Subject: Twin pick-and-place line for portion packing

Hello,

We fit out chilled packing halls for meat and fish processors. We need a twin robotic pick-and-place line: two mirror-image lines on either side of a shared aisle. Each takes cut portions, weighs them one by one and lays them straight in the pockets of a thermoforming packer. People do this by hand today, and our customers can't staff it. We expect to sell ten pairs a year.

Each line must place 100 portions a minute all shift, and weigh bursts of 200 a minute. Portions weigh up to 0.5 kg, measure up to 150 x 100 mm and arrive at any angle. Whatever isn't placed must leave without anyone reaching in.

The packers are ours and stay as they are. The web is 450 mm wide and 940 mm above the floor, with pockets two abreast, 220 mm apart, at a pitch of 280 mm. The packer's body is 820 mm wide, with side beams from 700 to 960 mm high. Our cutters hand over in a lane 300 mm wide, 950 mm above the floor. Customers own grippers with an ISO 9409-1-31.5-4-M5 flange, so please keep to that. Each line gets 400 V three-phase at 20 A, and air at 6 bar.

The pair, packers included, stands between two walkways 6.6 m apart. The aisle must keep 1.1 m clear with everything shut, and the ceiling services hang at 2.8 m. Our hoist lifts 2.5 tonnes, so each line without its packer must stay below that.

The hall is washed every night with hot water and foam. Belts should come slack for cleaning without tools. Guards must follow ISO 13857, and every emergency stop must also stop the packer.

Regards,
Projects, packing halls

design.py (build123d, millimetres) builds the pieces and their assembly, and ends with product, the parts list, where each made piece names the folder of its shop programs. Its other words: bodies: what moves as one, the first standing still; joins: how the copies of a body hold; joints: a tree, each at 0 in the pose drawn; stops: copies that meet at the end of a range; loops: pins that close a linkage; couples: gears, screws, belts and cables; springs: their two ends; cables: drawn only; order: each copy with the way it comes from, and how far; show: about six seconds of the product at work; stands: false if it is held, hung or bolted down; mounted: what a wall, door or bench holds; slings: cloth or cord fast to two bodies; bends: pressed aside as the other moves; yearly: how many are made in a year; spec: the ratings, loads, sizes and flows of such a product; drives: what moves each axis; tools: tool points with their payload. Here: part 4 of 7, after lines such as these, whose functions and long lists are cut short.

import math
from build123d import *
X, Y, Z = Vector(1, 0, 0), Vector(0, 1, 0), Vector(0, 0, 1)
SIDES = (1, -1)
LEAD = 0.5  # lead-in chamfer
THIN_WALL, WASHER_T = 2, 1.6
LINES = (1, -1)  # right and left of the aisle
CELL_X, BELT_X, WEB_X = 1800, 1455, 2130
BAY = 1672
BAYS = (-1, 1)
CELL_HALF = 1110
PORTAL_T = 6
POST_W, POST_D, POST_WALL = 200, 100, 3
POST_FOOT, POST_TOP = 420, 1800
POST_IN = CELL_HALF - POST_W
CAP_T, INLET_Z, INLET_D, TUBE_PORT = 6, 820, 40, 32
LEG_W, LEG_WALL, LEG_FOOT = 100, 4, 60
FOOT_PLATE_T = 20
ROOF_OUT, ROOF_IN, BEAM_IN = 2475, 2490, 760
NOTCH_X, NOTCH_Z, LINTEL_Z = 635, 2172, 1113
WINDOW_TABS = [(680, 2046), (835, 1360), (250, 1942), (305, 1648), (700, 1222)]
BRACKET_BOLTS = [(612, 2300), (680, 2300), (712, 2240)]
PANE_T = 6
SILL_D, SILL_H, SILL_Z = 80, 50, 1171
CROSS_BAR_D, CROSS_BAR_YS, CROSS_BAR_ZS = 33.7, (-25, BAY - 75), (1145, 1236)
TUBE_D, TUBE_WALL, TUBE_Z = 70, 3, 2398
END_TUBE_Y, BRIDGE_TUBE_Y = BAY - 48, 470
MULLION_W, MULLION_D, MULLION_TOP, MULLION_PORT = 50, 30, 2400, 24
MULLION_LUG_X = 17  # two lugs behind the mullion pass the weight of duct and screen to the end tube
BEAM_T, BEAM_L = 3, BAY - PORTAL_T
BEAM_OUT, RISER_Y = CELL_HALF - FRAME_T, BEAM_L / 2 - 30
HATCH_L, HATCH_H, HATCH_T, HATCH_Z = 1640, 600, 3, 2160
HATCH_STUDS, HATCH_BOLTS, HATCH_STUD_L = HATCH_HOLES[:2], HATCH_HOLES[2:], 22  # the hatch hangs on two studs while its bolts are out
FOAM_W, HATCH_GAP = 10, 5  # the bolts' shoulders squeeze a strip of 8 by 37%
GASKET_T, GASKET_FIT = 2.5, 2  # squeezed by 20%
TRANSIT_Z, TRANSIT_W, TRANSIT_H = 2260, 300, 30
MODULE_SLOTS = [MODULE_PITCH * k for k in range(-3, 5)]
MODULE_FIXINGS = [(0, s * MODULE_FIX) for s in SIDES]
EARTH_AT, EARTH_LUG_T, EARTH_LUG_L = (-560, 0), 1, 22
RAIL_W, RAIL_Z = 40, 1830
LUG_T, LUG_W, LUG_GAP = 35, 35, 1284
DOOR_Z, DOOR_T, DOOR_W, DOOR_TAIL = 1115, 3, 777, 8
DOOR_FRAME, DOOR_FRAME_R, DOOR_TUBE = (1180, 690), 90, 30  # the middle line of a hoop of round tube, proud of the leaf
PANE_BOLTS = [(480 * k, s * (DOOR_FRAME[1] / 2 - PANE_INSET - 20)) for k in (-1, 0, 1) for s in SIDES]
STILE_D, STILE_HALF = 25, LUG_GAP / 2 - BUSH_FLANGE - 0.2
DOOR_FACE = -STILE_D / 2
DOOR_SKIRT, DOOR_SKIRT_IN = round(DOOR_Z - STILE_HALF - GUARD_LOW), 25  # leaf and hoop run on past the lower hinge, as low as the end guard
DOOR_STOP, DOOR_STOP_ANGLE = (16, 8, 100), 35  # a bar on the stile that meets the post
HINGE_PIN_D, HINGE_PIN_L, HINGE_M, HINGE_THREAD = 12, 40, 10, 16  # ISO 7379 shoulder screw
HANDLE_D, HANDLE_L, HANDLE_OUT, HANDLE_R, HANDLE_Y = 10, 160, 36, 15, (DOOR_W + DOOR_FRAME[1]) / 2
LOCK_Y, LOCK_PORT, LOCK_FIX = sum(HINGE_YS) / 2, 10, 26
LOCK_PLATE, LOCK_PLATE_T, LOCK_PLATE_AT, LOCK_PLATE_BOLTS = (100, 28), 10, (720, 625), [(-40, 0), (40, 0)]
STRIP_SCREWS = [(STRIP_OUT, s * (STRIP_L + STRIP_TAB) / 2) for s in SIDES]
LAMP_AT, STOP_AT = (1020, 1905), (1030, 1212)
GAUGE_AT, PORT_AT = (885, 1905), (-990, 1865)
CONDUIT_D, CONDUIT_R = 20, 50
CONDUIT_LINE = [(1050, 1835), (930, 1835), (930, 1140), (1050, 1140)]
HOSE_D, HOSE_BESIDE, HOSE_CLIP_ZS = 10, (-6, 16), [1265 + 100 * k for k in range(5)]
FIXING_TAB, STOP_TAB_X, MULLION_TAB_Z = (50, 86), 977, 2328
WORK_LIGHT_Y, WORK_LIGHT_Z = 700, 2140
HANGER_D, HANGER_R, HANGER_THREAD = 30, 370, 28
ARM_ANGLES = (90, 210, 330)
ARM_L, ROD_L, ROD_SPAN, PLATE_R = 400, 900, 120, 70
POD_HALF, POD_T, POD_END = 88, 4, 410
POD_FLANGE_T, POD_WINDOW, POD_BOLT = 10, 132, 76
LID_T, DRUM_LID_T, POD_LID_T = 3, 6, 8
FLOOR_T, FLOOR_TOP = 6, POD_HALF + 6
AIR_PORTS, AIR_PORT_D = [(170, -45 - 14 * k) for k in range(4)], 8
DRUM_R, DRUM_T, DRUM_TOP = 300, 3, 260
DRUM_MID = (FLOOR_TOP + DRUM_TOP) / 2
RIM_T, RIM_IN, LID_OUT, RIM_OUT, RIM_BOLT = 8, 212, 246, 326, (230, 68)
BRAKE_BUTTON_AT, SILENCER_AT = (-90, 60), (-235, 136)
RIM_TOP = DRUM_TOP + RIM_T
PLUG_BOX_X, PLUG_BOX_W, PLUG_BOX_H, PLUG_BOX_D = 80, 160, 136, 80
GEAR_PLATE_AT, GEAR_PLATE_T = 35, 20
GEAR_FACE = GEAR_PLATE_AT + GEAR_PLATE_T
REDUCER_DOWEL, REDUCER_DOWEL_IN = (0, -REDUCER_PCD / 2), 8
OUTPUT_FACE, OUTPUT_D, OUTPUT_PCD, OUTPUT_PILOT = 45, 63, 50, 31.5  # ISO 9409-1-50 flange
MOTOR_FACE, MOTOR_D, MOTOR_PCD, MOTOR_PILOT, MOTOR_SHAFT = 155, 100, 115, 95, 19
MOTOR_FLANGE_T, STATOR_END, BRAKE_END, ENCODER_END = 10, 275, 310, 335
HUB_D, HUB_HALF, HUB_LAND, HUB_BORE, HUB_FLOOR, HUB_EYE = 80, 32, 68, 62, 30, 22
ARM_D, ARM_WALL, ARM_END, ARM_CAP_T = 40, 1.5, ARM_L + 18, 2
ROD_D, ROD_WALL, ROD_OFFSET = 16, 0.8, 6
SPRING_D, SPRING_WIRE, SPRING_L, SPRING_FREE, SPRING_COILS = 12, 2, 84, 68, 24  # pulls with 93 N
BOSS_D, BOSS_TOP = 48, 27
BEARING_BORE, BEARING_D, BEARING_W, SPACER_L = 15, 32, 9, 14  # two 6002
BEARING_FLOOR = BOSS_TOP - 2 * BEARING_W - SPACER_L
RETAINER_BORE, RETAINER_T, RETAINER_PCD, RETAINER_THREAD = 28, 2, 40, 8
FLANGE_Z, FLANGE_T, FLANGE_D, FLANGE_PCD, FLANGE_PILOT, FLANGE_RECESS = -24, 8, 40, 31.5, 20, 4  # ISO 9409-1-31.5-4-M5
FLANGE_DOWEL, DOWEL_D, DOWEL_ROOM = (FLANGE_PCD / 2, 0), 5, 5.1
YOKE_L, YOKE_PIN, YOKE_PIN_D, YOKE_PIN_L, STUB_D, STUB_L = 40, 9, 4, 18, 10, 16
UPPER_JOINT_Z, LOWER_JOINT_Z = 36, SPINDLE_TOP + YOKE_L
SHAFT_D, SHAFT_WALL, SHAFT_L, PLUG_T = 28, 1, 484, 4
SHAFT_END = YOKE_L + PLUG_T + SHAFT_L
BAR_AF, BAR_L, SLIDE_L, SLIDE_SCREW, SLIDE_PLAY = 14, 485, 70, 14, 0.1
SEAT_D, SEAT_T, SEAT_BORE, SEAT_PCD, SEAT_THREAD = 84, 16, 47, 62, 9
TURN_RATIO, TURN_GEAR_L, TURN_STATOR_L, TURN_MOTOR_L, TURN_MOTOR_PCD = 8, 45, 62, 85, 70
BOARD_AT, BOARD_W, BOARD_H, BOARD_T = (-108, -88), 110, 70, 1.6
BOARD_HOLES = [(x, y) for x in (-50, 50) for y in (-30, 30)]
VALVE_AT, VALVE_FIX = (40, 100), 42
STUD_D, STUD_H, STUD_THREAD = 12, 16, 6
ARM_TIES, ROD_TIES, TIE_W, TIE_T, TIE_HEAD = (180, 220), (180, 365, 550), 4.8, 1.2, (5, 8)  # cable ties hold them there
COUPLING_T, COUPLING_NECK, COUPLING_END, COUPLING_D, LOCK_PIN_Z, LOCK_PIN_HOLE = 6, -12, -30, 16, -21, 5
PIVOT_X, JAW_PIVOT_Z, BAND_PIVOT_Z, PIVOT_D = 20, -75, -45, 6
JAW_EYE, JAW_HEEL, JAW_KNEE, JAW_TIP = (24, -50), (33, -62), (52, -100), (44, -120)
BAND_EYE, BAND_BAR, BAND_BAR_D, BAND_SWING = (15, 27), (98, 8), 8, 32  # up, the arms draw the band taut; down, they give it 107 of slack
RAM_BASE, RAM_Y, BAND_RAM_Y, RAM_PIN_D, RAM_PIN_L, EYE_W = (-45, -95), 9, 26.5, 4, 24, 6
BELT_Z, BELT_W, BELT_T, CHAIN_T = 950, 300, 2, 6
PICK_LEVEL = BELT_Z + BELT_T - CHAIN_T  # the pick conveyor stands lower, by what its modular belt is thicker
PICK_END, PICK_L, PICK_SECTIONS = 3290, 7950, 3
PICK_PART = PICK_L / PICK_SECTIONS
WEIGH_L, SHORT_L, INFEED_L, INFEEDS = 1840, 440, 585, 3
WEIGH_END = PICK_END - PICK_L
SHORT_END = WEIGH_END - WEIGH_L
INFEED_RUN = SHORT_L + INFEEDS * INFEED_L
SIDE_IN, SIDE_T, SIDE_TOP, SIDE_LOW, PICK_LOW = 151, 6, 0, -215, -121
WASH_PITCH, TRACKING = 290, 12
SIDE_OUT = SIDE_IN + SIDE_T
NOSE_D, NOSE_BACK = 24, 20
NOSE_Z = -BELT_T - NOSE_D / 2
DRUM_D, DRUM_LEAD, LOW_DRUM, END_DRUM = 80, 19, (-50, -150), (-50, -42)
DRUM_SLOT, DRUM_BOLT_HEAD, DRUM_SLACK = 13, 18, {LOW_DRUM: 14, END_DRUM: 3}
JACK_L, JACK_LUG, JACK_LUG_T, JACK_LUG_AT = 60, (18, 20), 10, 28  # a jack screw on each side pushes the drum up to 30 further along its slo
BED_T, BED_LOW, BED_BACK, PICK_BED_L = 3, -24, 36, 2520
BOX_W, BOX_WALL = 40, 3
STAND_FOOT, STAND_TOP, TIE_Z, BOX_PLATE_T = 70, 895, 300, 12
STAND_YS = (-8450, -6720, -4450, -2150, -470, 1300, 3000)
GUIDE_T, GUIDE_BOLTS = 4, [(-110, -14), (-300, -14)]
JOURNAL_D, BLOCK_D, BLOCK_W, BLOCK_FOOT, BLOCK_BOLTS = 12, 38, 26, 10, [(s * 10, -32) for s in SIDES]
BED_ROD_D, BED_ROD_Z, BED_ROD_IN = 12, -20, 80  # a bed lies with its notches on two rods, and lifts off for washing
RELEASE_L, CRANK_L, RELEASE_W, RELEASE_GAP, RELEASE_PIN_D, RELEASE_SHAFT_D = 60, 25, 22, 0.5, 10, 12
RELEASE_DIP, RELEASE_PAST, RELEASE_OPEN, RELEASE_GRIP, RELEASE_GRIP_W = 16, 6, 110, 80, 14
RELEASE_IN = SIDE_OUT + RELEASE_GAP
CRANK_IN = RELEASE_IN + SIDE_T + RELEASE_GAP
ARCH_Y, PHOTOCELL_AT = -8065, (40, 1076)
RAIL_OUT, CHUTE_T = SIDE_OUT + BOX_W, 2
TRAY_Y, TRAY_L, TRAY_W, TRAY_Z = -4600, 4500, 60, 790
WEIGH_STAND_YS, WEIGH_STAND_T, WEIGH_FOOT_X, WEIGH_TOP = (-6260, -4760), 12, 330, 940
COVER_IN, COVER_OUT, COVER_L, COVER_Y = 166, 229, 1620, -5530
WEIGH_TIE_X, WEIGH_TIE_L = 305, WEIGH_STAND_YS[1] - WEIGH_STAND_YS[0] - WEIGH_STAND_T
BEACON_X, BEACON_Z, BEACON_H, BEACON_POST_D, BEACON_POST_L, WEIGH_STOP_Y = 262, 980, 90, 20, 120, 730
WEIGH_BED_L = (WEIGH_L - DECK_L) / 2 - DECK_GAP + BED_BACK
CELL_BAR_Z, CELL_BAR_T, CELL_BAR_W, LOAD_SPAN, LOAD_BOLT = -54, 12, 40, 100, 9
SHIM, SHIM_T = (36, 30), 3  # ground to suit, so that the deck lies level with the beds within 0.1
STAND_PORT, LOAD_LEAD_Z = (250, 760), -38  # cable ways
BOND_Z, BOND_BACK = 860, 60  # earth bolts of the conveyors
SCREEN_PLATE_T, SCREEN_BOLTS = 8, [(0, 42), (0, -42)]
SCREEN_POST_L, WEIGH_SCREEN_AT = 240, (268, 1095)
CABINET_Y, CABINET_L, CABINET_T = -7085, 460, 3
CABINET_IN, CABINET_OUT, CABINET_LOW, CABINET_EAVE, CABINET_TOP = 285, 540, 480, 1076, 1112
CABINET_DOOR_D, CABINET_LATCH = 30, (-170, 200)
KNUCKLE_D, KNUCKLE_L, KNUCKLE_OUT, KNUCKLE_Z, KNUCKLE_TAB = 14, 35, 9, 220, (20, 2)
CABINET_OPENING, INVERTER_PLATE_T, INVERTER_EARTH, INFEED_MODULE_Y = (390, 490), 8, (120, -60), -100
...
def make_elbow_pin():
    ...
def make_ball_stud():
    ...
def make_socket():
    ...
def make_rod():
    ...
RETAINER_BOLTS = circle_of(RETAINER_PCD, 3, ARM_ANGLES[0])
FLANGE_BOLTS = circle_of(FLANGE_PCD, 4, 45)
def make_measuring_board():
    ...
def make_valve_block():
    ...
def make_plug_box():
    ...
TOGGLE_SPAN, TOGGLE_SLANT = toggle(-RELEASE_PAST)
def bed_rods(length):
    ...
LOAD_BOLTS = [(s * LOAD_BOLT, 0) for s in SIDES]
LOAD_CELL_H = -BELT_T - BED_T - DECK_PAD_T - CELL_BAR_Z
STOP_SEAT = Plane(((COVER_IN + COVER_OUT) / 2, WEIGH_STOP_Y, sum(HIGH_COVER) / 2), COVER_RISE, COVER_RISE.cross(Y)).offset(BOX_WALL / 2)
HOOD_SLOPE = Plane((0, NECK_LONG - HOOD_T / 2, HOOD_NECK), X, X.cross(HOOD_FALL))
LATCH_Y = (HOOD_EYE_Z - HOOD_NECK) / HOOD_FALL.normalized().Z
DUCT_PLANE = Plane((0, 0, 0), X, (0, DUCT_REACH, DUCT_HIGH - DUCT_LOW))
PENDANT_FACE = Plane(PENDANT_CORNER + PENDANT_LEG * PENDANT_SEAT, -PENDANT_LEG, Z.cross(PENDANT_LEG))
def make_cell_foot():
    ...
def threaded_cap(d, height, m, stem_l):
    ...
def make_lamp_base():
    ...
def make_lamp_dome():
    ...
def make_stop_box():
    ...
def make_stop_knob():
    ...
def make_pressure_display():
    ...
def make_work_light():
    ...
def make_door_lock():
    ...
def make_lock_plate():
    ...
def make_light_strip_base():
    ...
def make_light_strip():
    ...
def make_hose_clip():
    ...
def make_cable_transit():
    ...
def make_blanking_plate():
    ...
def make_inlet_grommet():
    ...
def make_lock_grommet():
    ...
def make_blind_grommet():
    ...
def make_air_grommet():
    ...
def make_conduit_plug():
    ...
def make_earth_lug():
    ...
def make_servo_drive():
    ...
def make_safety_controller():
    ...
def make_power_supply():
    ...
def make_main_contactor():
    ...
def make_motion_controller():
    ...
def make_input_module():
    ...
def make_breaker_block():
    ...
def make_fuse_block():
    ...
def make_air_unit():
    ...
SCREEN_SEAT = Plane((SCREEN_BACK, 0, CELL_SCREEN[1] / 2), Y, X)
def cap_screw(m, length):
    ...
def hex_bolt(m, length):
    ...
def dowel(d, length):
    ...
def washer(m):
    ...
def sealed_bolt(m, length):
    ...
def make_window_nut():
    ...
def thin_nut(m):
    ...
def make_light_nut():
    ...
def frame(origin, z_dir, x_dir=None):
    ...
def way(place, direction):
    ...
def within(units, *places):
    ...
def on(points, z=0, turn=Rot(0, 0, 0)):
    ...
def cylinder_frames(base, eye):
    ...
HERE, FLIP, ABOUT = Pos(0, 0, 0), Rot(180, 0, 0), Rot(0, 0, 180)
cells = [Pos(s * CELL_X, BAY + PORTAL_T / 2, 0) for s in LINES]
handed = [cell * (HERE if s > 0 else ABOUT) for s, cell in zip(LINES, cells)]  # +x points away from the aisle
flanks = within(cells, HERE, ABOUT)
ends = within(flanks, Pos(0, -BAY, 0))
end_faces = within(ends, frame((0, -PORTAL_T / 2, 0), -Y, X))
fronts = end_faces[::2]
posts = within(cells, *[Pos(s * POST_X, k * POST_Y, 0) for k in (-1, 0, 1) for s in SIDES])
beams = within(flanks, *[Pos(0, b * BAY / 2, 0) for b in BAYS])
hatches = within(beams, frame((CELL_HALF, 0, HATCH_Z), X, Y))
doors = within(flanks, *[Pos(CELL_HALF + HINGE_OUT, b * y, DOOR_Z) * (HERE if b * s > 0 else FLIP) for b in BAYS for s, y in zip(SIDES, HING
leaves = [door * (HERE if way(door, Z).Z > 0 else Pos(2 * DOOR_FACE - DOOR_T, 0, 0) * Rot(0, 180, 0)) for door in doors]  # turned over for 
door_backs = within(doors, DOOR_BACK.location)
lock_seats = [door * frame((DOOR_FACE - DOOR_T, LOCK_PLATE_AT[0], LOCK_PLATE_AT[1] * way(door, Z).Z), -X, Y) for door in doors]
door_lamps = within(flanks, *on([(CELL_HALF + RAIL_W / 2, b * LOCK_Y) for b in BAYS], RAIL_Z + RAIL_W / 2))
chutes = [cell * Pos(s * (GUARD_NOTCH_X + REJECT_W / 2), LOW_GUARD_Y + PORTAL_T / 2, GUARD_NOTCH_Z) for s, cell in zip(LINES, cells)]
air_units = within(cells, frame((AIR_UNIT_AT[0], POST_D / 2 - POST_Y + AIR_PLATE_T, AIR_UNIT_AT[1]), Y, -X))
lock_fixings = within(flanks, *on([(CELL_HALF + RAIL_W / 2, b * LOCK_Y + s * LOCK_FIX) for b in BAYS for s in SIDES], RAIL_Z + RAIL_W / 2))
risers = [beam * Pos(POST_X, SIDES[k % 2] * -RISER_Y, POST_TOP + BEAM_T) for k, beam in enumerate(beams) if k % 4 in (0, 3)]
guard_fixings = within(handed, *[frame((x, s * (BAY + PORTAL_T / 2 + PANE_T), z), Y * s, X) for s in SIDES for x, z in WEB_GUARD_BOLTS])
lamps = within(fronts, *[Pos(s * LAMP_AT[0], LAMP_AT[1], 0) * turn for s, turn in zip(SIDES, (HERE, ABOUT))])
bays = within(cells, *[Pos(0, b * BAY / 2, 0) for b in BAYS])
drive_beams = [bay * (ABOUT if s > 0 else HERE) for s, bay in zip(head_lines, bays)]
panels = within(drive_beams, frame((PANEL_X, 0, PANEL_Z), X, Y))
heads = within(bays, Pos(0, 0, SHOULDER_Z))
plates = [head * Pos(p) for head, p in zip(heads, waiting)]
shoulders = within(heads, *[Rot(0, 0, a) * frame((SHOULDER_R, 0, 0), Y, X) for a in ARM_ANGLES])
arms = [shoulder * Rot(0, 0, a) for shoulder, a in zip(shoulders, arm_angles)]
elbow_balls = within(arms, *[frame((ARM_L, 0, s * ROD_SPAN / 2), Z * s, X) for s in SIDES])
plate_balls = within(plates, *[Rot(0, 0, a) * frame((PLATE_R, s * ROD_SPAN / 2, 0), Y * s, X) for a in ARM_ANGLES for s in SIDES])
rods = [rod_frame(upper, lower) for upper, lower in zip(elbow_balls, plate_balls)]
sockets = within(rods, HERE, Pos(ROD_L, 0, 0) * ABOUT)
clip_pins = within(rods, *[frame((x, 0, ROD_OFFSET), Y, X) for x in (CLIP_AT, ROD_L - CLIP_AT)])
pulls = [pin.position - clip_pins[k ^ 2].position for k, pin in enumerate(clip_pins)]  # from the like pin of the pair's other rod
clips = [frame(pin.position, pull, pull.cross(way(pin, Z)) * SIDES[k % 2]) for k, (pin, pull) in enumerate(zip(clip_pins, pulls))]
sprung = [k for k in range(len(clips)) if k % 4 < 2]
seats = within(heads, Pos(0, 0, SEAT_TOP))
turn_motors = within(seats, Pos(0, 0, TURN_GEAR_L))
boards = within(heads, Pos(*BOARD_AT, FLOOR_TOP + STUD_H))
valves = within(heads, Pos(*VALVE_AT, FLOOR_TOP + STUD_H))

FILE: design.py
plug_boxes = within(heads, frame((PLUG_BOX_X, -DRUM_R, DRUM_MID), -Y, X))
STUDS = [(BOARD_AT[0] + x, BOARD_AT[1] + y) for x, y in BOARD_HOLES] + [(VALVE_AT[0] + s * VALVE_FIX, VALVE_AT[1]) for s in SIDES]
upper_joints, lower_joints = within(heads, Pos(0, 0, UPPER_JOINT_Z)), within(plates, Pos(0, 0, LOWER_JOINT_Z))
shafts = [frame(u.position, w.position - u.position, Y) for u, w in zip(upper_joints, lower_joints)]
bars = [frame(w.position, u.position - w.position, Y) for u, w in zip(upper_joints, lower_joints)]
yokes = [f for four in zip(upper_joints, shafts, bars, within(lower_joints, FLIP)) for f in four]
bearings = within(plates, Pos(0, 0, BEARING_FLOOR), Pos(0, 0, BOSS_TOP - BEARING_W))

grippers = within(plates, Pos(0, 0, FLANGE_Z))
jaws = within(within(grippers, HERE, ABOUT), Pos(PIVOT_X, 0, JAW_PIVOT_Z))
band_arms = within(within(grippers, HERE, ABOUT), Pos(PIVOT_X, 0, BAND_PIVOT_Z))
JAW_RAM = cylinder_frames((RAM_BASE[0], RAM_Y, RAM_BASE[1]), (PIVOT_X + JAW_EYE[0], RAM_Y, JAW_PIVOT_Z + JAW_EYE[1]))
BAND_RAM = cylinder_frames(*[(s * (PIVOT_X + BAND_EYE[0]), -BAND_RAM_Y, BAND_PIVOT_Z + BAND_EYE[1]) for s in SIDES])
RAMS = [JAW_RAM, [ABOUT * f for f in JAW_RAM], BAND_RAM]

lines = [Pos(s * BELT_X, 0, 0) for s in LINES]
picks, weighers, shorts = (within(lines, Pos(0, y, z)) for y, z in ((PICK_END, PICK_LEVEL), (WEIGH_END, BELT_Z), (SHORT_END, BELT_Z)))
infeeds = within(shorts, *[Pos(0, -SHORT_L - k * INFEED_L, 0) for k in range(INFEEDS)])
pick_parts = within(picks, *[Pos(0, -k * PICK_PART, 0) for k in range(PICK_SECTIONS)])
BELTS = [("pick", PICK_END, PICK_L, END_DRUM), ("weigh", WEIGH_END, WEIGH_L, LOW_DRUM), ("short", SHORT_END, SHORT_L, LOW_DRUM),
         *[(f"infeed {k + 1}", SHORT_END - SHORT_L - k * INFEED_L, INFEED_L, LOW_DRUM) for k in range(INFEEDS)]]
NOSES = [end - NOSE_BACK for _, end, _, _ in BELTS[1:]]
BOTH_SIDES = [Pos(s * (SIDE_IN + SIDE_T / 2), 0, 0) for s in SIDES]
LEVELS = [PICK_LEVEL] + [BELT_Z] * len(NOSES)
drums = within(lines, *[frame((0, end + y, level + z), X, Y) for level, (_, end, _, (y, z)) in zip(LEVELS, BELTS)])
tails = within(lines, *[frame((0, end - length + NOSE_BACK, level + NOSE_Z), X, Y) for level, (_, end, length, _) in zip(LEVELS, BELTS)])
RELEASED = [length < WEIGH_L for _ in LINES for _, _, length, _ in BELTS]
fixed_tails, loose_tails = ([tail for tail, free in zip(tails, RELEASED) if free == kind] for kind in (False, True))
slots = within(loose_tails, Rot(0, 0, -RELEASE_DIP))
release_arms, releases = within(slots, Rot(0, 0, TOGGLE_SLANT)), within(slots, Pos(TOGGLE_SPAN, 0, 0) * Rot(0, 0, RELEASE_PAST))
knees = within(release_arms, Pos(RELEASE_L, 0, 0))
noses = within(lines, *[frame((0, y, BELT_Z + NOSE_Z), X, Y) for y in NOSES])
nose_blocks = within(within(noses, HERE, Rot(0, 180, 0)), Pos(0, 0, SIDE_OUT))
BEDS = [(WEIGH_END - WEIGH_BED_L / 2, WEIGH_BED_L), (SHORT_END + WEIGH_BED_L / 2, WEIGH_BED_L)] + [(end - length / 2, length) for _, end, length, _ in BELTS[2:]]
jacks = within(within(drums, HERE, FLIP), frame((0, 0, SIDE_OUT + JACK_LUG[0] / 2), -X, Z))
RETURN_Z = END_DRUM[1] - DRUM_D / 2
RETURN_RISE = (NOSE_Z - NOSE_D / 2 - RETURN_Z) / (NOSE_BACK - PICK_L - END_DRUM[0])
RETURN_YS = [s * 2 * WASH_PITCH - (k + 0.5) * PICK_PART for k in range(PICK_SECTIONS) for s in SIDES]  # bars under the pick belt's return run
return_bars = within(picks, *[frame((0, y, RETURN_Z + RETURN_RISE * (y - END_DRUM[0]) - CHAIN_T - NOSE_D / 2), X, Y) for y in RETURN_YS])
stand_legs = within(lines, *[Pos(s * (SIDE_OUT + BOX_W / 2), y, 0) for y in STAND_YS for s in SIDES])
weigher_feet = within(lines, *[Pos(s * WEIGH_FOOT_X, y, 0) for y in WEIGH_STAND_YS for s in SIDES])
load_cells = within(weighers, Pos(0, -WEIGH_L / 2, CELL_BAR_Z))
load_cell_bars = within(load_cells, Pos(0, -LOAD_SPAN, -SHIM_T))
switch_beams = within(lines, Pos(0, COVER_Y, 0))
COVER_ENDS = [Pos(0, s * (COVER_L + BOX_WALL) / 2, 0) for s in SIDES]
beacons = within(lines, Pos(BEACON_X, WEIGH_STAND_YS[1] - (WEIGH_STAND_T + BEACON_POST_D) / 2, BEACON_Z))
weigher_screens = within(lines, Pos(WEIGH_SCREEN_AT[0], WEIGH_STAND_YS[0] + (WEIGH_STAND_T + BOX_W) / 2, WEIGH_SCREEN_AT[1]))
pendants = [Pos(s * CELL_X, -MULLION_D, DUCT_LOW) * Rot(0, 0, -s * DUCT_SWING[s]) * Pos(0, -DUCT_REACH, 0) for s in LINES]
screen_brackets = [pendant * (HERE if s > 0 else Rot(0, 180, 0)) for s, pendant in zip(LINES, pendants)]
screen_seats = within(screen_brackets, PENDANT_FACE.offset(-PENDANT_T / 2).location)
cell_screens = [frame(seat.position, Z, way(seat, Z)) * Pos(-SCREEN_SEAT.origin) for seat in screen_seats]
cabinets = within(lines, Pos(0, CABINET_Y, 0))
cabinet_fronts = within(cabinets, frame((CABINET_OUT, 0, CABINET_MID), X, Y))
cabinet_hinges = within(cabinets, *[Pos(CABINET_OUT, CABINET_L / 2 + CABINET_T + KNUCKLE_OUT, CABINET_MID + s * KNUCKLE_Z) for s in SIDES])
cabinet_latches = within(cabinet_fronts, *on([CABINET_LATCH], CABINET_DOOR_D))
inverters = within(cabinets, frame((CABINET_IN + CABINET_T + INVERTER_PLATE_T, 0, CABINET_MID), X, Y))
infeed_modules = within(inverters, Pos(INFEED_MODULE_Y, 0, 0))

bonds = within(lines, *[frame((STAND_PORT[0], y + s * WEIGH_STAND_T / 2, BOND_Z), Y * s, X * -s) for s, y in zip(BAYS, WEIGH_STAND_YS)], frame((SIDE_OUT, WEIGH_END + BOND_BACK, BOND_Z), X, Y))
earths = within(panels, *on([EARTH_AT])) + within(inverters, *on([INVERTER_EARTH])) + bonds
hoods = within(lines, Pos(0, HOOD_Y, 0))
flaps = within(hoods, ABOUT * HOOD_SLOPE.offset(1.5 * HOOD_T).location)
flap_hinges, latches = within(flaps, *on(both_sides([(FLAP_HINGE_X, FLAP_HINGE_Y)]), FLAP_HINGE_H)), within(flaps, Pos(0, LATCH_Y, 0))
tunnels = within(lines, Pos(0, TUNNEL_Y, 0))
stops = within(fronts, *[Pos(s * STOP_AT[0], STOP_AT[1], 0) for s in SIDES]) + within(switch_beams, STOP_SEAT.location)
stop_sides = SIDES * len(LINES) + (-1,) * len(LINES)
packers = [Pos(s * WEB_X, 0, 0) for s in LINES]
packer_panels = [[packer * frame((side * s * (PACKER_IN + PACKER_HALF) / 2, PACKER_FRONT - out, z), -Y, X) for side, out, z in ((-1, 0, 880), (1, PACKER_PANEL_T, 790))] for s, packer in zip(LINES, packers)]
SLOTS = [Pos(y, 0, 0) for y in MODULE_SLOTS]

at = {
    "Front portal": ends[::2],
    "Rear portal": ends[1::2],
    "Middle portal": cells,
    "Front post": [post * Pos(0, 0, POST_FOOT) for k, post in enumerate(posts) if k % 6 < 2],
    "Post": [post * Pos(0, 0, POST_FOOT) for k, post in enumerate(posts) if k % 6 >= 2],
    "Post cap": within(posts, Pos(0, 0, POST_FOOT - CAP_T)),
    "Leg": within(posts, Pos(0, 0, LEG_FOOT)),
    "Foot plate": within(posts, Pos(0, 0, LEG_FOOT - FOOT_PLATE_T)),
    "Cell foot": posts,
    "Cell foot nut": within(posts, Pos(0, 0, LEG_FOOT - FOOT_PLATE_T) * FLIP),
    "Sill": within(cells, frame((-POST_IN, (PORTAL_T + SILL_D) / 2 - BAY, SILL_Z), X, Z)),
    "Cross bar": within(cells, *[frame((0, y, z), X, Y) for y in CROSS_BAR_YS for z in CROSS_BAR_ZS]),
    "Mullion": within(ends[::2], Pos(0, -(PORTAL_T + MULLION_D) / 2, LINTEL_Z)),
    "Mullion lug": within(ends[::2], *on(both_sides([(MULLION_LUG_X, 0)]))),
    "Beam cabinet": beams,
    "Hatch frame": hatches,
    "Hatch gasket": within(hatches, Pos(0, 0, HATCH_GAP)),
    "Hatch": within(hatches, Pos(0, 0, HATCH_GAP)),
    "Hatch bolt": within(hatches, *on(HATCH_BOLTS, HATCH_GAP + HATCH_T)),
    "Hatch stud": within(hatches, *on(HATCH_STUDS)),
    "Hatch nut": within(hatches, *on(HATCH_STUDS, HATCH_GAP + HATCH_T)),
    "Drive panel": panels,
    "Earth lug": earths,
    "Earth bolt": within(earths, Pos(0, 0, EARTH_LUG_T)),
    "Inlet grommet": [post * frame((0, POST_D / 2, INLET_Z), Y) for k, post in enumerate(posts) if k % 6 < 2],
    "Riser grommet": risers,
    "Blind grommet": within(flanks, *[frame((BEAM_IN, b * (BAY - END_TUBE_Y), TUBE_Z), -X) for b in BAYS]),
    "Lock grommet": within(flanks, *[frame((BEAM_OUT, b * LOCK_Y, RAIL_Z), -X) for b in BAYS]),
    "End tube": within(flanks, frame((0, -END_TUBE_Y, TUBE_Z), X, Y)),
    "Cross tube": within(bays, *[frame((0, s * BRIDGE_TUBE_Y, TUBE_Z), X, Y) for s in SIDES]),
    "Bridge": bays,
    "Bridge rib": within(bays, Pos(0, BRIDGE_TUBE_Y, TUBE_Z)),
    "Hanger": within(heads, *on(threefold([(HANGER_R, 0)]), RIM_TOP)),
    "Window bracket": within(ends, HERE, ABOUT),
    "Window rib": within(ends, Pos(NOTCH_X, 0, 0), Pos(-NOTCH_X - PORTAL_T, 0, 0)),
    "End window": within(end_faces, Pos(0, 0, -PORTAL_T - PANE_T / 2)),
    "Window bolt": within(end_faces, *on(both_sides(WINDOW_TABS + BRACKET_BOLTS))),
    "Window nut": within(end_faces, *on(both_sides(WINDOW_TABS + BRACKET_BOLTS), -PORTAL_T - PANE_T, FLIP)),
    "Low guard": within(handed, *[Pos(0, s * (BAY - 20), 0) for s in SIDES]),
    "Reject chute": chutes,
    "Reject roof": within(chutes, frame((0, REJECT_EAVE.X, REJECT_EAVE.Y), (0, -REJECT_ROOF.Y, REJECT_ROOF.X), X)),
    "Web guard": within(handed, *[frame((0, s * (BAY + (PORTAL_T + PANE_T) / 2), 0), -Y, X) for s in SIDES]),
    "Guard washer": guard_fixings,
    "Guard bolt": within(guard_fixings, Pos(0, 0, WASHER_T)),
    "Conduit": within(fronts, Pos(0, 0, CONDUIT_D / 2)),
    "Port cover": within(fronts, *on([PORT_AT])),
    "Stop tab": within(fronts, *on(both_sides([(STOP_TAB_X, STOP_AT[1])]))),
    "Mullion tab": [front * Pos(s * (MULLION_W + FIXING_TAB[0]) / 2, MULLION_TAB_Z, 0) for s, front in zip(LINES, fronts)],
    "Conduit plug": within(fronts, *[frame((*end, CONDUIT_D / 2), X) for end in CONDUIT_LINE[::3]]),
    "Hose clip": within(fronts, *on([(CONDUIT_LINE[1][0], z) for z in HOSE_CLIP_ZS], CONDUIT_D / 2)),
    "Door rail": within(flanks, frame((CELL_HALF + RAIL_W / 2, 0, RAIL_Z), -Y, X)),
    "Hinge lug": within(doors, *[Pos(0, 0, s * (LUG_GAP + LUG_T) / 2) for s in SIDES]),
    "Hinge bush": within(within(doors, HERE, FLIP), Pos(0, 0, LUG_GAP / 2)),
    "Door stile": doors,
    "Door stop": within(doors, Rot(0, 0, -DOOR_STOP_ANGLE) * Pos(STILE_D / 2, 0, 0)),
    "Door leaf": leaves,
    "Door frame": [Pos(0, 0, -DOOR_SKIRT / 2) * back * Pos(0, 0, -DOOR_T - DOOR_TUBE / 2) for back in door_backs],
    "Door pane": within(door_backs, Pos(0, 0, PANE_T / 2)),
    "Pane bolt": within(door_backs, *on(PANE_BOLTS, PANE_T)),
    "Hinge pin": within(within(doors, HERE, FLIP), Pos(0, 0, STILE_HALF + HINGE_PIN_L)),
    "Door handle": within(doors, frame((DOOR_FACE + DOOR_TUBE, HANDLE_Y, 0), X, Z)),
    "Door lock": within(flanks, *[Pos(CELL_HALF + RAIL_W / 2, b * LOCK_Y, RAIL_Z - RAIL_W / 2) * FLIP for b in BAYS]),
    "Lock plate": lock_seats,
    "Plate bolt": within(lock_seats, *on(LOCK_PLATE_BOLTS, -DOOR_T, FLIP)),
    "Lock sleeve": within(lock_fixings, FLIP),
    "Lock screw": lock_fixings,
    "Light strip base": door_lamps,
    "Green light strip": door_lamps[:4],
    "Blue light strip": door_lamps[4:],
    "Strip screw": within(door_lamps, *on(STRIP_SCREWS, 3)),
    "Work light": within(beams, frame((BEAM_IN, -WORK_LIGHT_Y, WORK_LIGHT_Z), -X, Y)),
    "Light nut": within(beams, frame((BEAM_IN + BEAM_T, -WORK_LIGHT_Y, WORK_LIGHT_Z), X, Y)),
    "Lamp base": lamps,
    "Green lamp": within(lamps[:2], frame((70, 0, 32), X)),
    "Red lamp": within(lamps[2:], frame((70, 0, 32), X)),
    "Stop box": stops,
    "Stop knob": [box * frame((s * 28, 0, 38), X * s) for s, box in zip(stop_sides, stops)],
    "Pressure display": within(fronts, *on([GAUGE_AT])),
    "Cable transit": within(drive_beams, frame((BEAM_IN, 0, TRANSIT_Z), -X, Y)),
    "Blanking plate": within(drive_beams, ABOUT * frame((BEAM_IN, 0, TRANSIT_Z), -X, Y)),
    "Air unit": air_units,
    "Air plate": air_units,
    "Shoulder drive": within(panels, *SLOTS[2:5]),
    "Turn drive": within(panels, SLOTS[5]),
    "Input module": within(panels, SLOTS[1]),
    "Main contactor": within(panels[::2], SLOTS[0]),
    "Breaker block": within(panels[::2], SLOTS[7]),
    "Safety controller": within(panels[::2], SLOTS[6]),
    "Power supply": within(panels[1::2], SLOTS[0]),
    "Fuse block": within(panels[1::2], SLOTS[7]),
    "Motion controller": within(panels[1::2], SLOTS[6]),
    "Module screw": within(panels, *on(MODULE_HOLES, 3)) + within(inverters + infeed_modules + air_units, *on(MODULE_FIXINGS, 3)),
    "Drum floor": within(heads, Pos(0, 0, POD_HALF)),
    "Front drum wall": within(heads, Pos(0, 0, DRUM_MID)),
    "Rear drum wall": within(heads, Pos(0, 0, DRUM_MID) * ABOUT),
    "Cowl panel": within(heads, *[Rot(0, 0, a - 60) for a in ARM_ANGLES[:2]]),
    "Arm cowl panel": within(heads, *[Rot(0, 0, a) for a in ARM_ANGLES]),
    "Front cowl panel": within(heads, Rot(0, 0, ARM_ANGLES[2] - 60)),
    "Drum rim": within(heads, Pos(0, 0, DRUM_TOP)),
    "Drum gasket": within(heads, Pos(0, 0, RIM_TOP)),
    "Drum lid": within(heads, Pos(0, 0, RIM_TOP + GASKET_FIT)),
    "Lid bolt": within(heads, *on(LID_BOLTS, RIM_TOP + GASKET_FIT + DRUM_LID_T)),
    "Hanger bolt": within(heads, *on(threefold([(HANGER_R, 0)]), DRUM_TOP, FLIP)),
    "Turn seat": within(heads, Pos(0, 0, FLOOR_TOP)),
    "Board stud": within(heads, *on(STUDS, FLOOR_TOP)),
    "Air grommet": within(heads, *on([swung(port, ARM_ANGLES[0]) for port in AIR_PORTS], POD_HALF, FLIP)),
    "Brake button": within(heads, *on([BRAKE_BUTTON_AT], POD_HALF, FLIP)),
    "Silencer": within(heads, *on([SILENCER_AT], RIM_TOP)),
    "Measuring board": boards,
    "Valve block": valves,
    "Board screw": within(heads, *on(STUDS, FLOOR_TOP + STUD_H + BOARD_T)),
    "Plug box": plug_boxes,
    "Pod": within(shoulders, Pos(0, 0, GEAR_FACE)),
    "Gear plate": within(shoulders, Pos(0, 0, GEAR_PLATE_AT)),
    "Pod flange": within(shoulders, Pos(0, 0, POD_END)),
    "Pod gasket": within(shoulders, Pos(0, 0, POD_END + POD_FLANGE_T)),
    "Pod lid": within(shoulders, Pos(0, 0, POD_END + POD_FLANGE_T)),
    "Pod bolt": within(shoulders, *on(POD_BOLTS, POD_END + POD_FLANGE_T + POD_LID_T)),
    "Reducer case": shoulders,
    "Reducer output": arms,
    "Reducer sun": shoulders,
    "Servo stator": shoulders,
    "Servo rotor": shoulders,
    "Servo brake": shoulders,
    "Servo encoder": shoulders,
    "Flange ring": within(shoulders, Pos(0, 0, GEAR_FACE + 0.75)),
    "Shoulder seal": within(shoulders, Pos(0, 0, GEAR_PLATE_AT + LEAD)),
    "Reducer bolt": within(shoulders, *on(REDUCER_BOLTS, GEAR_PLATE_AT, FLIP)),
    "Reducer dowel": within(shoulders, *on([REDUCER_DOWEL], GEAR_FACE + REDUCER_DOWEL_IN, FLIP)),
    "Motor screw": within(shoulders, *on(MOTOR_BOLTS, MOTOR_FACE + MOTOR_FLANGE_T)),
    "Arm hub": arms,
    "Arm tube": within(arms, frame((0, 0, 0), X, Y)),
    "Arm cap": within(arms, frame((ARM_END, 0, 0), X)),
    "Elbow pin": within(arms, Pos(ARM_L, 0, 0)),
    "Hub screw": within(arms, *on(HUB_BOLTS, HUB_FLOOR, FLIP)),
    "Hub dowel": within(arms, *on([HUB_DOWEL], OUTPUT_FACE + 6, FLIP)),
    "Hub cap": within(arms, Pos(0, 0, -HUB_HALF)),
    "Elbow ball": elbow_balls,
    "Plate ball": plate_balls,
    "Rod": within(rods, Pos(0, 0, ROD_OFFSET)),
    "Socket": sockets,
    "Socket liner": sockets,
    "Clip pin": clip_pins,
    "Spring clip": clips,
    "Rod spring": [clips[k] * Pos(0, 0, -(pulls[k].length + SPRING_L) / 2) for k in sprung],
    "Arm tie": within(arms[::3], *[frame((x, 0, 0), X, -Y) for x in ARM_TIES]),
    "Rod tie": within(rods[1::6], *[frame((x, 0, ROD_OFFSET), X, Y) for x in ROD_TIES]),
    "Moving plate": plates,
    "Bearing retainer": within(plates, Pos(0, 0, BOSS_TOP)),
    "Retainer screw": within(plates, *on(RETAINER_BOLTS, BOSS_TOP + RETAINER_T)),
    "Bearing outer": bearings,
    "Bearing inner": bearings,
    "Outer spacer": within(bearings[::2], Pos(0, 0, BEARING_W)),
    "Inner spacer": within(bearings[::2], Pos(0, 0, BEARING_W)),
    "Tool spindle": plates,
    "Spindle nut": within(plates, Pos(0, 0, BOSS_TOP)),
    "Turn gear case": seats,
    "Turn gear output": seats,
    "Turn gear sun": seats,
    "Turn stator": turn_motors,
    "Turn encoder": turn_motors,
    "Turn rotor": turn_motors,
    "Turn seal": within(heads, Pos(0, 0, FLOOR_TOP + 1)),
    "Turn gear screw": within(seats, *on(circle_of(SEAT_PCD, 4), 5)),
    "Turn motor screw": within(turn_motors, *on(circle_of(TURN_MOTOR_PCD, 4, 45), 5)),
    "Joint yoke": yokes,
    "Joint cross": [f for two in zip(upper_joints, lower_joints) for f in two],
    "Yoke pin": within(yokes, frame((-YOKE_PIN_L / 2, 0, YOKE_L - YOKE_PIN), X)),
    "Shaft plug": within(shafts, Pos(0, 0, YOKE_L) * FLIP),
    "Shaft tube": within(shafts, Pos(0, 0, YOKE_L + PLUG_T)),
    "Slide bush": within(shafts, Pos(0, 0, SHAFT_END)),
    "Bush screw": within(shafts, *[frame((0, s * SHAFT_D / 2, SHAFT_END - SLIDE_SCREW), Y * s) for s in SIDES]),
    "Slide bar": within(bars, Pos(0, 0, YOKE_L) * FLIP),
    "Tool coupling": grippers,
    "Coupling screw": within(grippers, *on(FLANGE_BOLTS, -COUPLING_T, FLIP)),
    "Coupling dowel": within(grippers, *on([FLANGE_DOWEL], -COUPLING_T)),
    "Lock pin": within(grippers, frame((0, 0, LOCK_PIN_Z), X)),
    "Gripper body": grippers,
    "Jaw": jaws,
    "Band arm": band_arms,
    "Gripper band": grippers,
    "Jaw pin": within(jaws, frame((0, -32, 0), Y)),
    "Band pin": within(band_arms, frame((0, -40, 0), Y)),
    "Cylinder barrel": within(grippers, *[base for base, _ in RAMS]),
    "Cylinder rod": within(grippers, *[eye for _, eye in RAMS]),
    "Cylinder pin": within(grippers, *[frame(f.position, Y * f.position.Y) * Pos(0, 0, -RAM_PIN_L / 2) for ram in RAMS for f in ram]),
    "Pick side": within(pick_parts, *BOTH_SIDES),
    "Pick bed": within(pick_parts, Pos(0, BED_BACK + PICK_BED_L / 2 - PICK_PART, 0)),
    "Weigh side": within(weighers, *BOTH_SIDES),
    "Weigh bed": within(weighers, Pos(0, -WEIGH_BED_L / 2, 0), Pos(0, WEIGH_BED_L / 2 - WEIGH_L, 0)),
    "Short side": within(shorts, *BOTH_SIDES),
    "Short bed": within(shorts, Pos(0, -SHORT_L / 2, 0)),
    "Infeed side": within(infeeds, *BOTH_SIDES),
    "Infeed bed": within(infeeds, Pos(0, -INFEED_L / 2, 0)),
    "Bed rod": within(lines, *[frame((0, middle + y, BELT_Z + BED_ROD_Z), X, Y) for middle, length in BEDS for y in bed_rods(length)]),
    "Nose roller": noses,
    "Bearing block": nose_blocks,
    "Block insert": nose_blocks,
    "Block bolt": within(nose_blocks, *on(BLOCK_BOLTS, BLOCK_FOOT)),
    "Return bar": return_bars,
    "Drum shaft": drums,
    "Drum shell": drums,
    "Drum bolt": within(within(drums, HERE, FLIP), Pos(0, 0, SIDE_OUT)),
    "Jack lug": within(jacks, Pos(0, 0, JACK_LUG_AT)),
    "Jack screw": within(jacks, Pos(0, 0, DRUM_BOLT_HEAD / 2 + JACK_L)),
    "Tail axle": fixed_tails,
    "Tail roller": fixed_tails,
    "Tail bolt": within(within(fixed_tails, HERE, FLIP), Pos(0, 0, SIDE_OUT)),
    "Release axle": loose_tails,
    "Release roller": loose_tails,
    "Release arm": within(release_arms, *[Pos(0, 0, s * (RELEASE_IN + SIDE_T / 2)) for s in SIDES]),
    "Release shaft": releases,
    "Release crank": within(within(releases, HERE, FLIP), Pos(0, 0, CRANK_IN)),
    "Release bolt": within(within(loose_tails, HERE, FLIP), Pos(0, 0, RELEASE_IN + SIDE_T)),
    "Release pin": within(within(knees, HERE, FLIP), Pos(0, 0, RELEASE_IN + SIDE_T)),
    "Pick belt": picks,
    "Weigh belt": weighers,
    "Short belt": shorts,
    "Infeed belt": infeeds,
    "Infeed leg": [leg * Pos(0, 0, STAND_FOOT) for leg in stand_legs if leg.position.Y < SHORT_END],
    "Stand leg": [leg * Pos(0, 0, STAND_FOOT) for leg in stand_legs if leg.position.Y > SHORT_END],
    "Stand tie": within(lines, *[frame((-SIDE_OUT, y, TIE_Z), X, Y) for y in STAND_YS]),
    "Leg cap": [leg * Pos(0, 0, STAND_TOP) for leg in stand_legs if leg.position.Y > SHORT_END],
    "Box plate": within(stand_legs, Pos(0, 0, STAND_FOOT - BOX_PLATE_T)),
    "Weigher plate": within(weigher_feet, Pos(0, 0, STAND_FOOT - BOX_PLATE_T)),
    "Stand foot": stand_legs + weigher_feet,
    "Stand foot nut": within(stand_legs + weigher_feet, Pos(0, 0, STAND_FOOT - BOX_PLATE_T) * FLIP),
    "Infeed rail": within(shorts, *[frame((s * (SIDE_OUT + BOX_W / 2), -10, SIDE_LOW), -Y, X) for s in SIDES]),
    "Rail cap": within(shorts, *[frame((s * (SIDE_OUT + BOX_W / 2), y, SIDE_LOW), Y * k, X) for s in SIDES for y, k in ((-10, 1), (10 - INFEED_RUN, -1))]),
    "Side guide": within(infeeds, *[Pos(s * (SIDE_OUT + GUIDE_T / 2), 0, 0) for s in SIDES]),
    "Guide bolt": within(infeeds, *[frame((s * (SIDE_OUT + GUIDE_T), y, z), X * s) for s in SIDES for y, z in GUIDE_BOLTS]),
    "Sensor arch": [line * Pos(0, ARCH_Y, 0) * (HERE if s > 0 else ABOUT) for s, line in zip(LINES, lines)],
    "Photocell": [line * frame((s * PHOTOCELL_AT[0], ARCH_Y + SIDE_T / 2, PHOTOCELL_AT[1]), Y, X) for s, line in zip(LINES, lines)],
    "Infeed skirt": within(lines, Pos(RAIL_OUT, SHORT_END, 0)),
    "Drip chute": within(lines, Pos(0, SHORT_END, 0)),
    "Cable tray": [line * Pos(-s * (SIDE_OUT + BOX_W + TRAY_W / 2), TRAY_Y, TRAY_Z) for s, line in zip(LINES, lines)],
    "Weigher stand": within(lines, *[Pos(0, y, 0) for y in WEIGH_STAND_YS]),
    "Weigher beam": within(switch_beams, ABOUT),
    "Weigher beam end": within(within(switch_beams, ABOUT), *COVER_ENDS),
    "Weigher tie": within(lines, *[frame((s * WEIGH_TIE_X, WEIGH_STAND_YS[1] - WEIGH_STAND_T / 2, TIE_Z), -Y, X) for s in SIDES]),
    "Switch beam": switch_beams,
    "Switch beam end": within(switch_beams, *COVER_ENDS),
    "Load cell bar": load_cell_bars,
    "Load cell shim": load_cell_bars,
    "Deck pad": within(load_cells, Pos(0, 0, LOAD_CELL_H)),
    "Weigh deck": within(weighers, Pos(0, -WEIGH_L / 2, 0)),
    "Load cell": load_cells,
    "Deck screw": within(load_cells, *on(LOAD_BOLTS, LOAD_CELL_H - CELL_BAR_T, FLIP)),
    "Load cell screw": within(load_cell_bars, *on(LOAD_BOLTS, -CELL_BAR_T, FLIP)),
    "Beacon post": beacons,
    "Beacon base": beacons,
    "Beacon dome": within(beacons, Pos(0, 0, BEACON_H)),
    "Screen post": within(weigher_screens, Pos(0, 0, -SCREEN_PLATE_T - SCREEN_POST_L)),
    "Screen plate": within(weigher_screens, Pos(0, 0, -SCREEN_PLATE_T)),
    "Screen bolt": within(weigher_screens, *on(SCREEN_BOLTS, -SCREEN_PLATE_T, FLIP)) + within(screen_seats, *on(SCREEN_BOLTS, PENDANT_T)),
    "Screen grommet": within(pendants, frame((0, -PENDANT_T, 0), -Y)),
    "Weigher grommet": within(weighers, frame((SIDE_OUT, -WEIGH_L / 2 - LOAD_SPAN, LOAD_LEAD_Z), X)),
    "Weigher screen": weigher_screens,
    "Weigher glass": weigher_screens,
    "Cell screen": cell_screens,
    "Cell glass": cell_screens,
    "Cabinet bracket": within(cabinets, *[Pos(0, s * (CABINET_L / 2 - 30), 0) for s in SIDES]),
    "Cabinet shell": cabinets,
    "Cabinet end": within(cabinets, *[Pos(0, s * (CABINET_L + CABINET_T) / 2, 0) for s in SIDES]),
    "Cabinet door": cabinet_fronts,
    "Cabinet frame": cabinet_fronts,
    "Inverter plate": inverters,
    "Cabinet seal": cabinet_fronts,
    "Cabinet lock": cabinet_latches,
    "Cabinet cam": cabinet_latches,
    "Cabinet hinge": cabinet_hinges,
    "Cabinet hinge leaf": cabinet_hinges,
    "Cabinet gland": within(cabinets, *[frame((CABINET_GLAND[0], s * (CABINET_L / 2 + CABINET_T), CABINET_GLAND[1]), Y * s) for s in SIDES]),
    "Gland nut": within(cabinets, *[frame((CABINET_GLAND[0], s * CABINET_L / 2, CABINET_GLAND[1]), Y * -s) for s in SIDES]),
    "Belt inverter": inverters,
    "Infeed module": infeed_modules,
    "Tunnel guard": tunnels,
    "Tunnel bolt": within(tunnels, *[frame((s * (SIDE_OUT + TUNNEL_T), y, z), X * s) for s in SIDES for y, z in TUNNEL_BOLTS]),
    "Hood side": within(hoods, HERE, ABOUT),
    "Hood front": within(hoods, ABOUT),
    "Hood flap": flaps,
    "Hood back": hoods,
    "Hood cap": within(hoods, Pos(0, 0, HOOD_TOP)),
    "Hood bolt": within(hoods, *[frame((s * (SIDE_OUT + HOOD_T), y, z), X * s) for s in SIDES for y, z in HOOD_BOLTS]),
    "Hood grommet": within(hoods, frame((0, NECK_LONG, HOOD_PORT_Z), Y)),
    "Hood hinge": flap_hinges,
    "Hinge leaf": flap_hinges,
    "Hood latch": latches,
    "Latch cam": latches,
    "Scanner": within(hoods, Pos(0, 0, HOOD_TOP)),
    "Scanner bolt": within(hoods, *on([(0, s * SCANNER_FIX) for s in SIDES], HOOD_TOP + LID_T)),
    "Right cable duct": within(pendants[:1], DUCT_PLANE.location),
    "Left cable duct": within(pendants[1:], DUCT_PLANE.location),
    "Screen bracket": screen_brackets,
    "Packer frame": packers,
    "Packer foot": within(packers, *on(PACKER_LEGS)),
    "Forming hood": packers,
    "Forming die": packers,
    "Die pipe": within(packers, *[Pos(s * DIE_HOSE_X, y, DIE_TOP) * turn for s, turn in zip(SIDES, (HERE, ABOUT)) for y in DIE_HOSE_YS]),
    "Sealing hood": packers,
    "Film web": packers,
    "Flat film": packers[:1],
    "Left flat film": packers[1:],
    "Film roll": within(packers[:1], frame((0, *FILM_ROLL_AT), X)),
    "Full film roll": within(packers[1:], frame((0, *FILM_ROLL_AT), X)),
    "Film shaft": within(packers, frame((0, *FILM_ROLL_AT), X)),
    "Top film roll": within(packers, frame((0, *TOP_ROLL_AT), X)),

    "Web roller": within(packers, frame((0, *WEB_ROLLER_AT), X)),
    "Roller core": within(packers, frame((0, *WEB_ROLLER_AT), X)),
    "Dancer roller": within(packers, *[frame((0, *p), X) for p in DANCERS]),
    "Right unwinder": packers[:1],
    "Left unwinder": packers[1:],
    "Unwind brake": [packer * Pos(s * BRAKE_X, *FILM_ROLL_AT) for s, packer in zip(LINES, packers)],
    "Tracking actuator": [packer * frame((s * (BRAKE_X - BRAKE_W / 2), FILM_ROLL_AT[0], FILM_ROLL_AT[1] - BRAKE_H - 6), X * s, Y) for s, packer in zip(LINES, packers)],
    "Packer panel": [outer for _, outer in packer_panels],
    "Packer stop plate": [f for two in packer_panels for f in two],
    "Packer stop": [f * Pos(0, 0, 20) for two in packer_panels for f in two],
    "Packer start": within([outer for _, outer in packer_panels], *on(both_sides([(18, 58)]))),
    "Packer button": within([outer for _, outer in packer_panels], *on(both_sides([(18, 94), (18, 130)]))),
}


def placed(piece, places):
    return [place * piece for place in places]


if __name__ == "__main__":
    assembly = Compound(children=[
        *placed(make_front_portal(), at["Front portal"]),  # Front portal
        *placed(make_rear_portal(), at["Rear portal"]),  # Rear portal
        *placed(make_middle_portal(), at["Middle portal"]),  # Middle portal
        *placed(make_front_post(), at["Front post"]),  # Front post
        *placed(make_post(), at["Post"]),  # Post
        *placed(make_post_cap(), at["Post cap"]),  # Post cap
        *placed(make_leg(), at["Leg"]),  # Leg
        *placed(make_foot_plate(), at["Foot plate"]),  # Foot plate
        *placed(make_cell_foot(), at["Cell foot"]),  # Cell foot
        *placed(thin_nut(20), at["Cell foot nut"]),  # Cell foot nut
        *placed(make_sill(), at["Sill"]),  # Sill
        *placed(make_cross_bar(), at["Cross bar"]),  # Cross bar
        *placed(make_mullion(), at["Mullion"]),  # Mullion
        *placed(make_mullion_lug(), at["Mullion lug"]),  # Mullion lug
        *placed(make_beam_cabinet(), at["Beam cabinet"]),  # Beam cabinet
        *placed(make_hatch_frame(), at["Hatch frame"]),  # Hatch frame
        *placed(make_hatch_gasket(), at["Hatch gasket"]),  # Hatch gasket
        *placed(make_hatch(), at["Hatch"]),  # Hatch
        *placed(make_hatch_bolt(), at["Hatch bolt"]),  # Hatch bolt
        *placed(make_hatch_stud(), at["Hatch stud"]),  # Hatch stud
        *placed(make_hatch_nut(), at["Hatch nut"]),  # Hatch nut
        *placed(make_drive_panel(), at["Drive panel"]),  # Drive panel
        *placed(make_earth_lug(), at["Earth lug"]),  # Earth lug
        *placed(cap_screw(6, 8), at["Earth bolt"]),  # Earth bolt
        *placed(make_inlet_grommet(), at["Inlet grommet"]),  # Inlet grommet
        *placed(make_inlet_grommet(), at["Riser grommet"]),  # Riser grommet
        *placed(make_blind_grommet(), at["Blind grommet"]),  # Blind grommet
        *placed(make_lock_grommet(), at["Lock grommet"]),  # Lock grommet
        *placed(make_cross_tube(), at["End tube"]),  # End tube
        *placed(make_cross_tube(), at["Cross tube"]),  # Cross tube
        *placed(make_bridge(), at["Bridge"]),  # Bridge
        *placed(make_bridge_rib(), at["Bridge rib"]),  # Bridge rib
        *placed(make_hanger(), at["Hanger"]),  # Hanger
        *placed(make_window_bracket(), at["Window bracket"]),  # Window bracket
        *placed(make_window_rib(), at["Window rib"]),  # Window rib
        *placed(make_end_window(), at["End window"]),  # End window
        *placed(hex_bolt(8, 25), at["Window bolt"]),  # Window bolt
        *placed(make_window_nut(), at["Window nut"]),  # Window nut
        *placed(make_low_guard(), at["Low guard"]),  # Low guard
        *placed(make_reject_chute(), at["Reject chute"]),  # Reject chute
        *placed(make_reject_roof(), at["Reject roof"]),  # Reject roof
        *placed(make_web_guard(), at["Web guard"]),  # Web guard
        *placed(washer(6), at["Guard washer"]),  # Guard washer
        *placed(hex_bolt(6, 16), at["Guard bolt"]),  # Guard bolt
        *placed(make_conduit(), at["Conduit"]),  # Conduit
        *placed(make_port_cover(), at["Port cover"]),  # Port cover
        *placed(make_fixing_tab(), at["Stop tab"]),  # Stop tab
        *placed(make_fixing_tab(), at["Mullion tab"]),  # Mullion tab
        *placed(make_conduit_plug(), at["Conduit plug"]),  # Conduit plug
        *placed(make_hose_clip(), at["Hose clip"]),  # Hose clip
        *placed(make_door_rail(), at["Door rail"]),  # Door rail
        *placed(make_hinge_lug(), at["Hinge lug"]),  # Hinge lug
        *placed(make_hinge_bush(), at["Hinge bush"]),  # Hinge bush
        *placed(make_door_stile(), at["Door stile"]),  # Door stile
        *placed(make_door_stop(), at["Door stop"]),  # Door stop
        *placed(make_door_leaf(), at["Door leaf"]),  # Door leaf
        *placed(make_door_frame(), at["Door frame"]),  # Door frame
        *placed(make_door_pane(), at["Door pane"]),  # Door pane
        *placed(make_pane_bolt(), at["Pane bolt"]),  # Pane bolt
        *placed(make_hinge_pin(), at["Hinge pin"]),  # Hinge pin
        *placed(make_door_handle(), at["Door handle"]),  # Door handle
        *placed(make_door_lock(), at["Door lock"]),  # Door lock
        *placed(make_lock_plate(), at["Lock plate"]),  # Lock plate
        *placed(hex_bolt(5, 10), at["Plate bolt"]),  # Plate bolt
        *placed(make_lock_sleeve(), at["Lock sleeve"]),  # Lock sleeve
        *placed(cap_screw(5, 50), at["Lock screw"]),  # Lock screw
        *placed(make_light_strip_base(), at["Light strip base"]),  # Light strip base
        *placed(make_light_strip(), at["Green light strip"]),  # Green light strip
        *placed(make_light_strip(), at["Blue light strip"]),  # Blue light strip
        *placed(hex_bolt(5, 10), at["Strip screw"]),  # Strip screw
        *placed(make_work_light(), at["Work light"]),  # Work light
        *placed(make_light_nut(), at["Light nut"]),  # Light nut
        *placed(make_lamp_base(), at["Lamp base"]),  # Lamp base
        *placed(make_lamp_dome(), at["Green lamp"]),  # Green lamp
        *placed(make_lamp_dome(), at["Red lamp"]),  # Red lamp
        *placed(make_stop_box(), at["Stop box"]),  # Stop box
        *placed(make_stop_knob(), at["Stop knob"]),  # Stop knob
        *placed(make_pressure_display(), at["Pressure display"]),  # Pressure display
        *placed(make_cable_transit(), at["Cable transit"]),  # Cable transit
        *placed(make_blanking_plate(), at["Blanking plate"]),  # Blanking plate
        *placed(make_air_unit(), at["Air unit"]),  # Air unit
        *placed(make_air_plate(), at["Air plate"]),  # Air plate
        *placed(make_servo_drive(), at["Shoulder drive"]),  # Shoulder drive
        *placed(make_servo_drive(), at["Turn drive"]),  # Turn drive
        *placed(make_input_module(), at["Input module"]),  # Input module
        *placed(make_main_contactor(), at["Main contactor"]),  # Main contactor
        *placed(make_breaker_block(), at["Breaker block"]),  # Breaker block
        *placed(make_safety_controller(), at["Safety controller"]),  # Safety controller
        *placed(make_power_supply(), at["Power supply"]),  # Power supply
        *placed(make_fuse_block(), at["Fuse block"]),  # Fuse block
        *placed(make_motion_controller(), at["Motion controller"]),  # Motion controller
        *placed(cap_screw(5, 8), at["Module screw"]),  # Module screw
        *placed(make_drum_floor(), at["Drum floor"]),  # Drum floor
        *placed(make_front_drum_wall(), at["Front drum wall"]),  # Front drum wall
        *placed(make_rear_drum_wall(), at["Rear drum wall"]),  # Rear drum wall
        *placed(make_cowl_panel(), at["Cowl panel"]),  # Cowl panel
        *placed(make_arm_cowl_panel(), at["Arm cowl panel"]),  # Arm cowl panel
        *placed(make_front_cowl_panel(), at["Front cowl panel"]),  # Front cowl panel
        *placed(make_drum_rim(), at["Drum rim"]),  # Drum rim
        *placed(make_drum_gasket(), at["Drum gasket"]),  # Drum gasket
        *placed(make_drum_lid(), at["Drum lid"]),  # Drum lid
        *placed(sealed_bolt(6, 16), at["Lid bolt"]),  # Lid bolt
        *placed(hex_bolt(16, 30), at["Hanger bolt"]),  # Hanger bolt
        *placed(make_turn_seat(), at["Turn seat"]),  # Turn seat
        *placed(make_board_stud(), at["Board stud"]),  # Board stud
        *placed(make_air_grommet(), at["Air grommet"]),  # Air grommet
        *placed(threaded_cap(22, 5, 16, PORTAL_T - 1), at["Brake button"]),  # Brake button
        *placed(threaded_cap(22, 28, 12, RIM_T), at["Silencer"]),  # Silencer
        *placed(make_measuring_board(), at["Measuring board"]),  # Measuring board
        *placed(make_valve_block(), at["Valve block"]),  # Valve block
        *placed(cap_screw(3, 6), at["Board screw"]),  # Board screw
        *placed(make_plug_box(), at["Plug box"]),  # Plug box
        *placed(make_pod(), at["Pod"]),  # Pod
        *placed(make_gear_plate(), at["Gear plate"]),  # Gear plate
        *placed(make_pod_flange(), at["Pod flange"]),  # Pod flange
        *placed(make_pod_gasket(), at["Pod gasket"]),  # Pod gasket
        *placed(make_pod_lid(), at["Pod lid"]),  # Pod lid
        *placed(sealed_bolt(6, 16), at["Pod bolt"]),  # Pod bolt
        *placed(make_reducer_case(), at["Reducer case"]),  # Reducer case
        *placed(make_reducer_output(), at["Reducer output"]),  # Reducer output
        *placed(make_reducer_sun(), at["Reducer sun"]),  # Reducer sun
        *placed(make_servo_stator(), at["Servo stator"]),  # Servo stator
        *placed(make_servo_rotor(), at["Servo rotor"]),  # Servo rotor
        *placed(make_servo_brake(), at["Servo brake"]),  # Servo brake
        *placed(make_servo_encoder(), at["Servo encoder"]),  # Servo encoder
        *placed(make_flange_ring(), at["Flange ring"]),  # Flange ring
        *placed(make_shoulder_seal(), at["Shoulder seal"]),  # Shoulder seal
        *placed(sealed_bolt(5, 30), at["Reducer bolt"]),  # Reducer bolt
        *placed(dowel(DOWEL_D, 14), at["Reducer dowel"]),  # Reducer dowel
        *placed(cap_screw(6, 20), at["Motor screw"]),  # Motor screw
        *placed(make_arm_hub(), at["Arm hub"]),  # Arm hub
        *placed(make_arm_tube(), at["Arm tube"]),  # Arm tube
        *placed(make_arm_cap(), at["Arm cap"]),  # Arm cap
        *placed(make_elbow_pin(), at["Elbow pin"]),  # Elbow pin
        *placed(cap_screw(6, 25), at["Hub screw"]),  # Hub screw
        *placed(dowel(6, 12), at["Hub dowel"]),  # Hub dowel
        *placed(make_hub_cap(), at["Hub cap"]),  # Hub cap
        *placed(make_ball_stud(), at["Elbow ball"]),  # Elbow ball
        *placed(make_ball_stud(), at["Plate ball"]),  # Plate ball
        *placed(make_rod(), at["Rod"]),  # Rod
        *placed(make_socket(), at["Socket"]),  # Socket
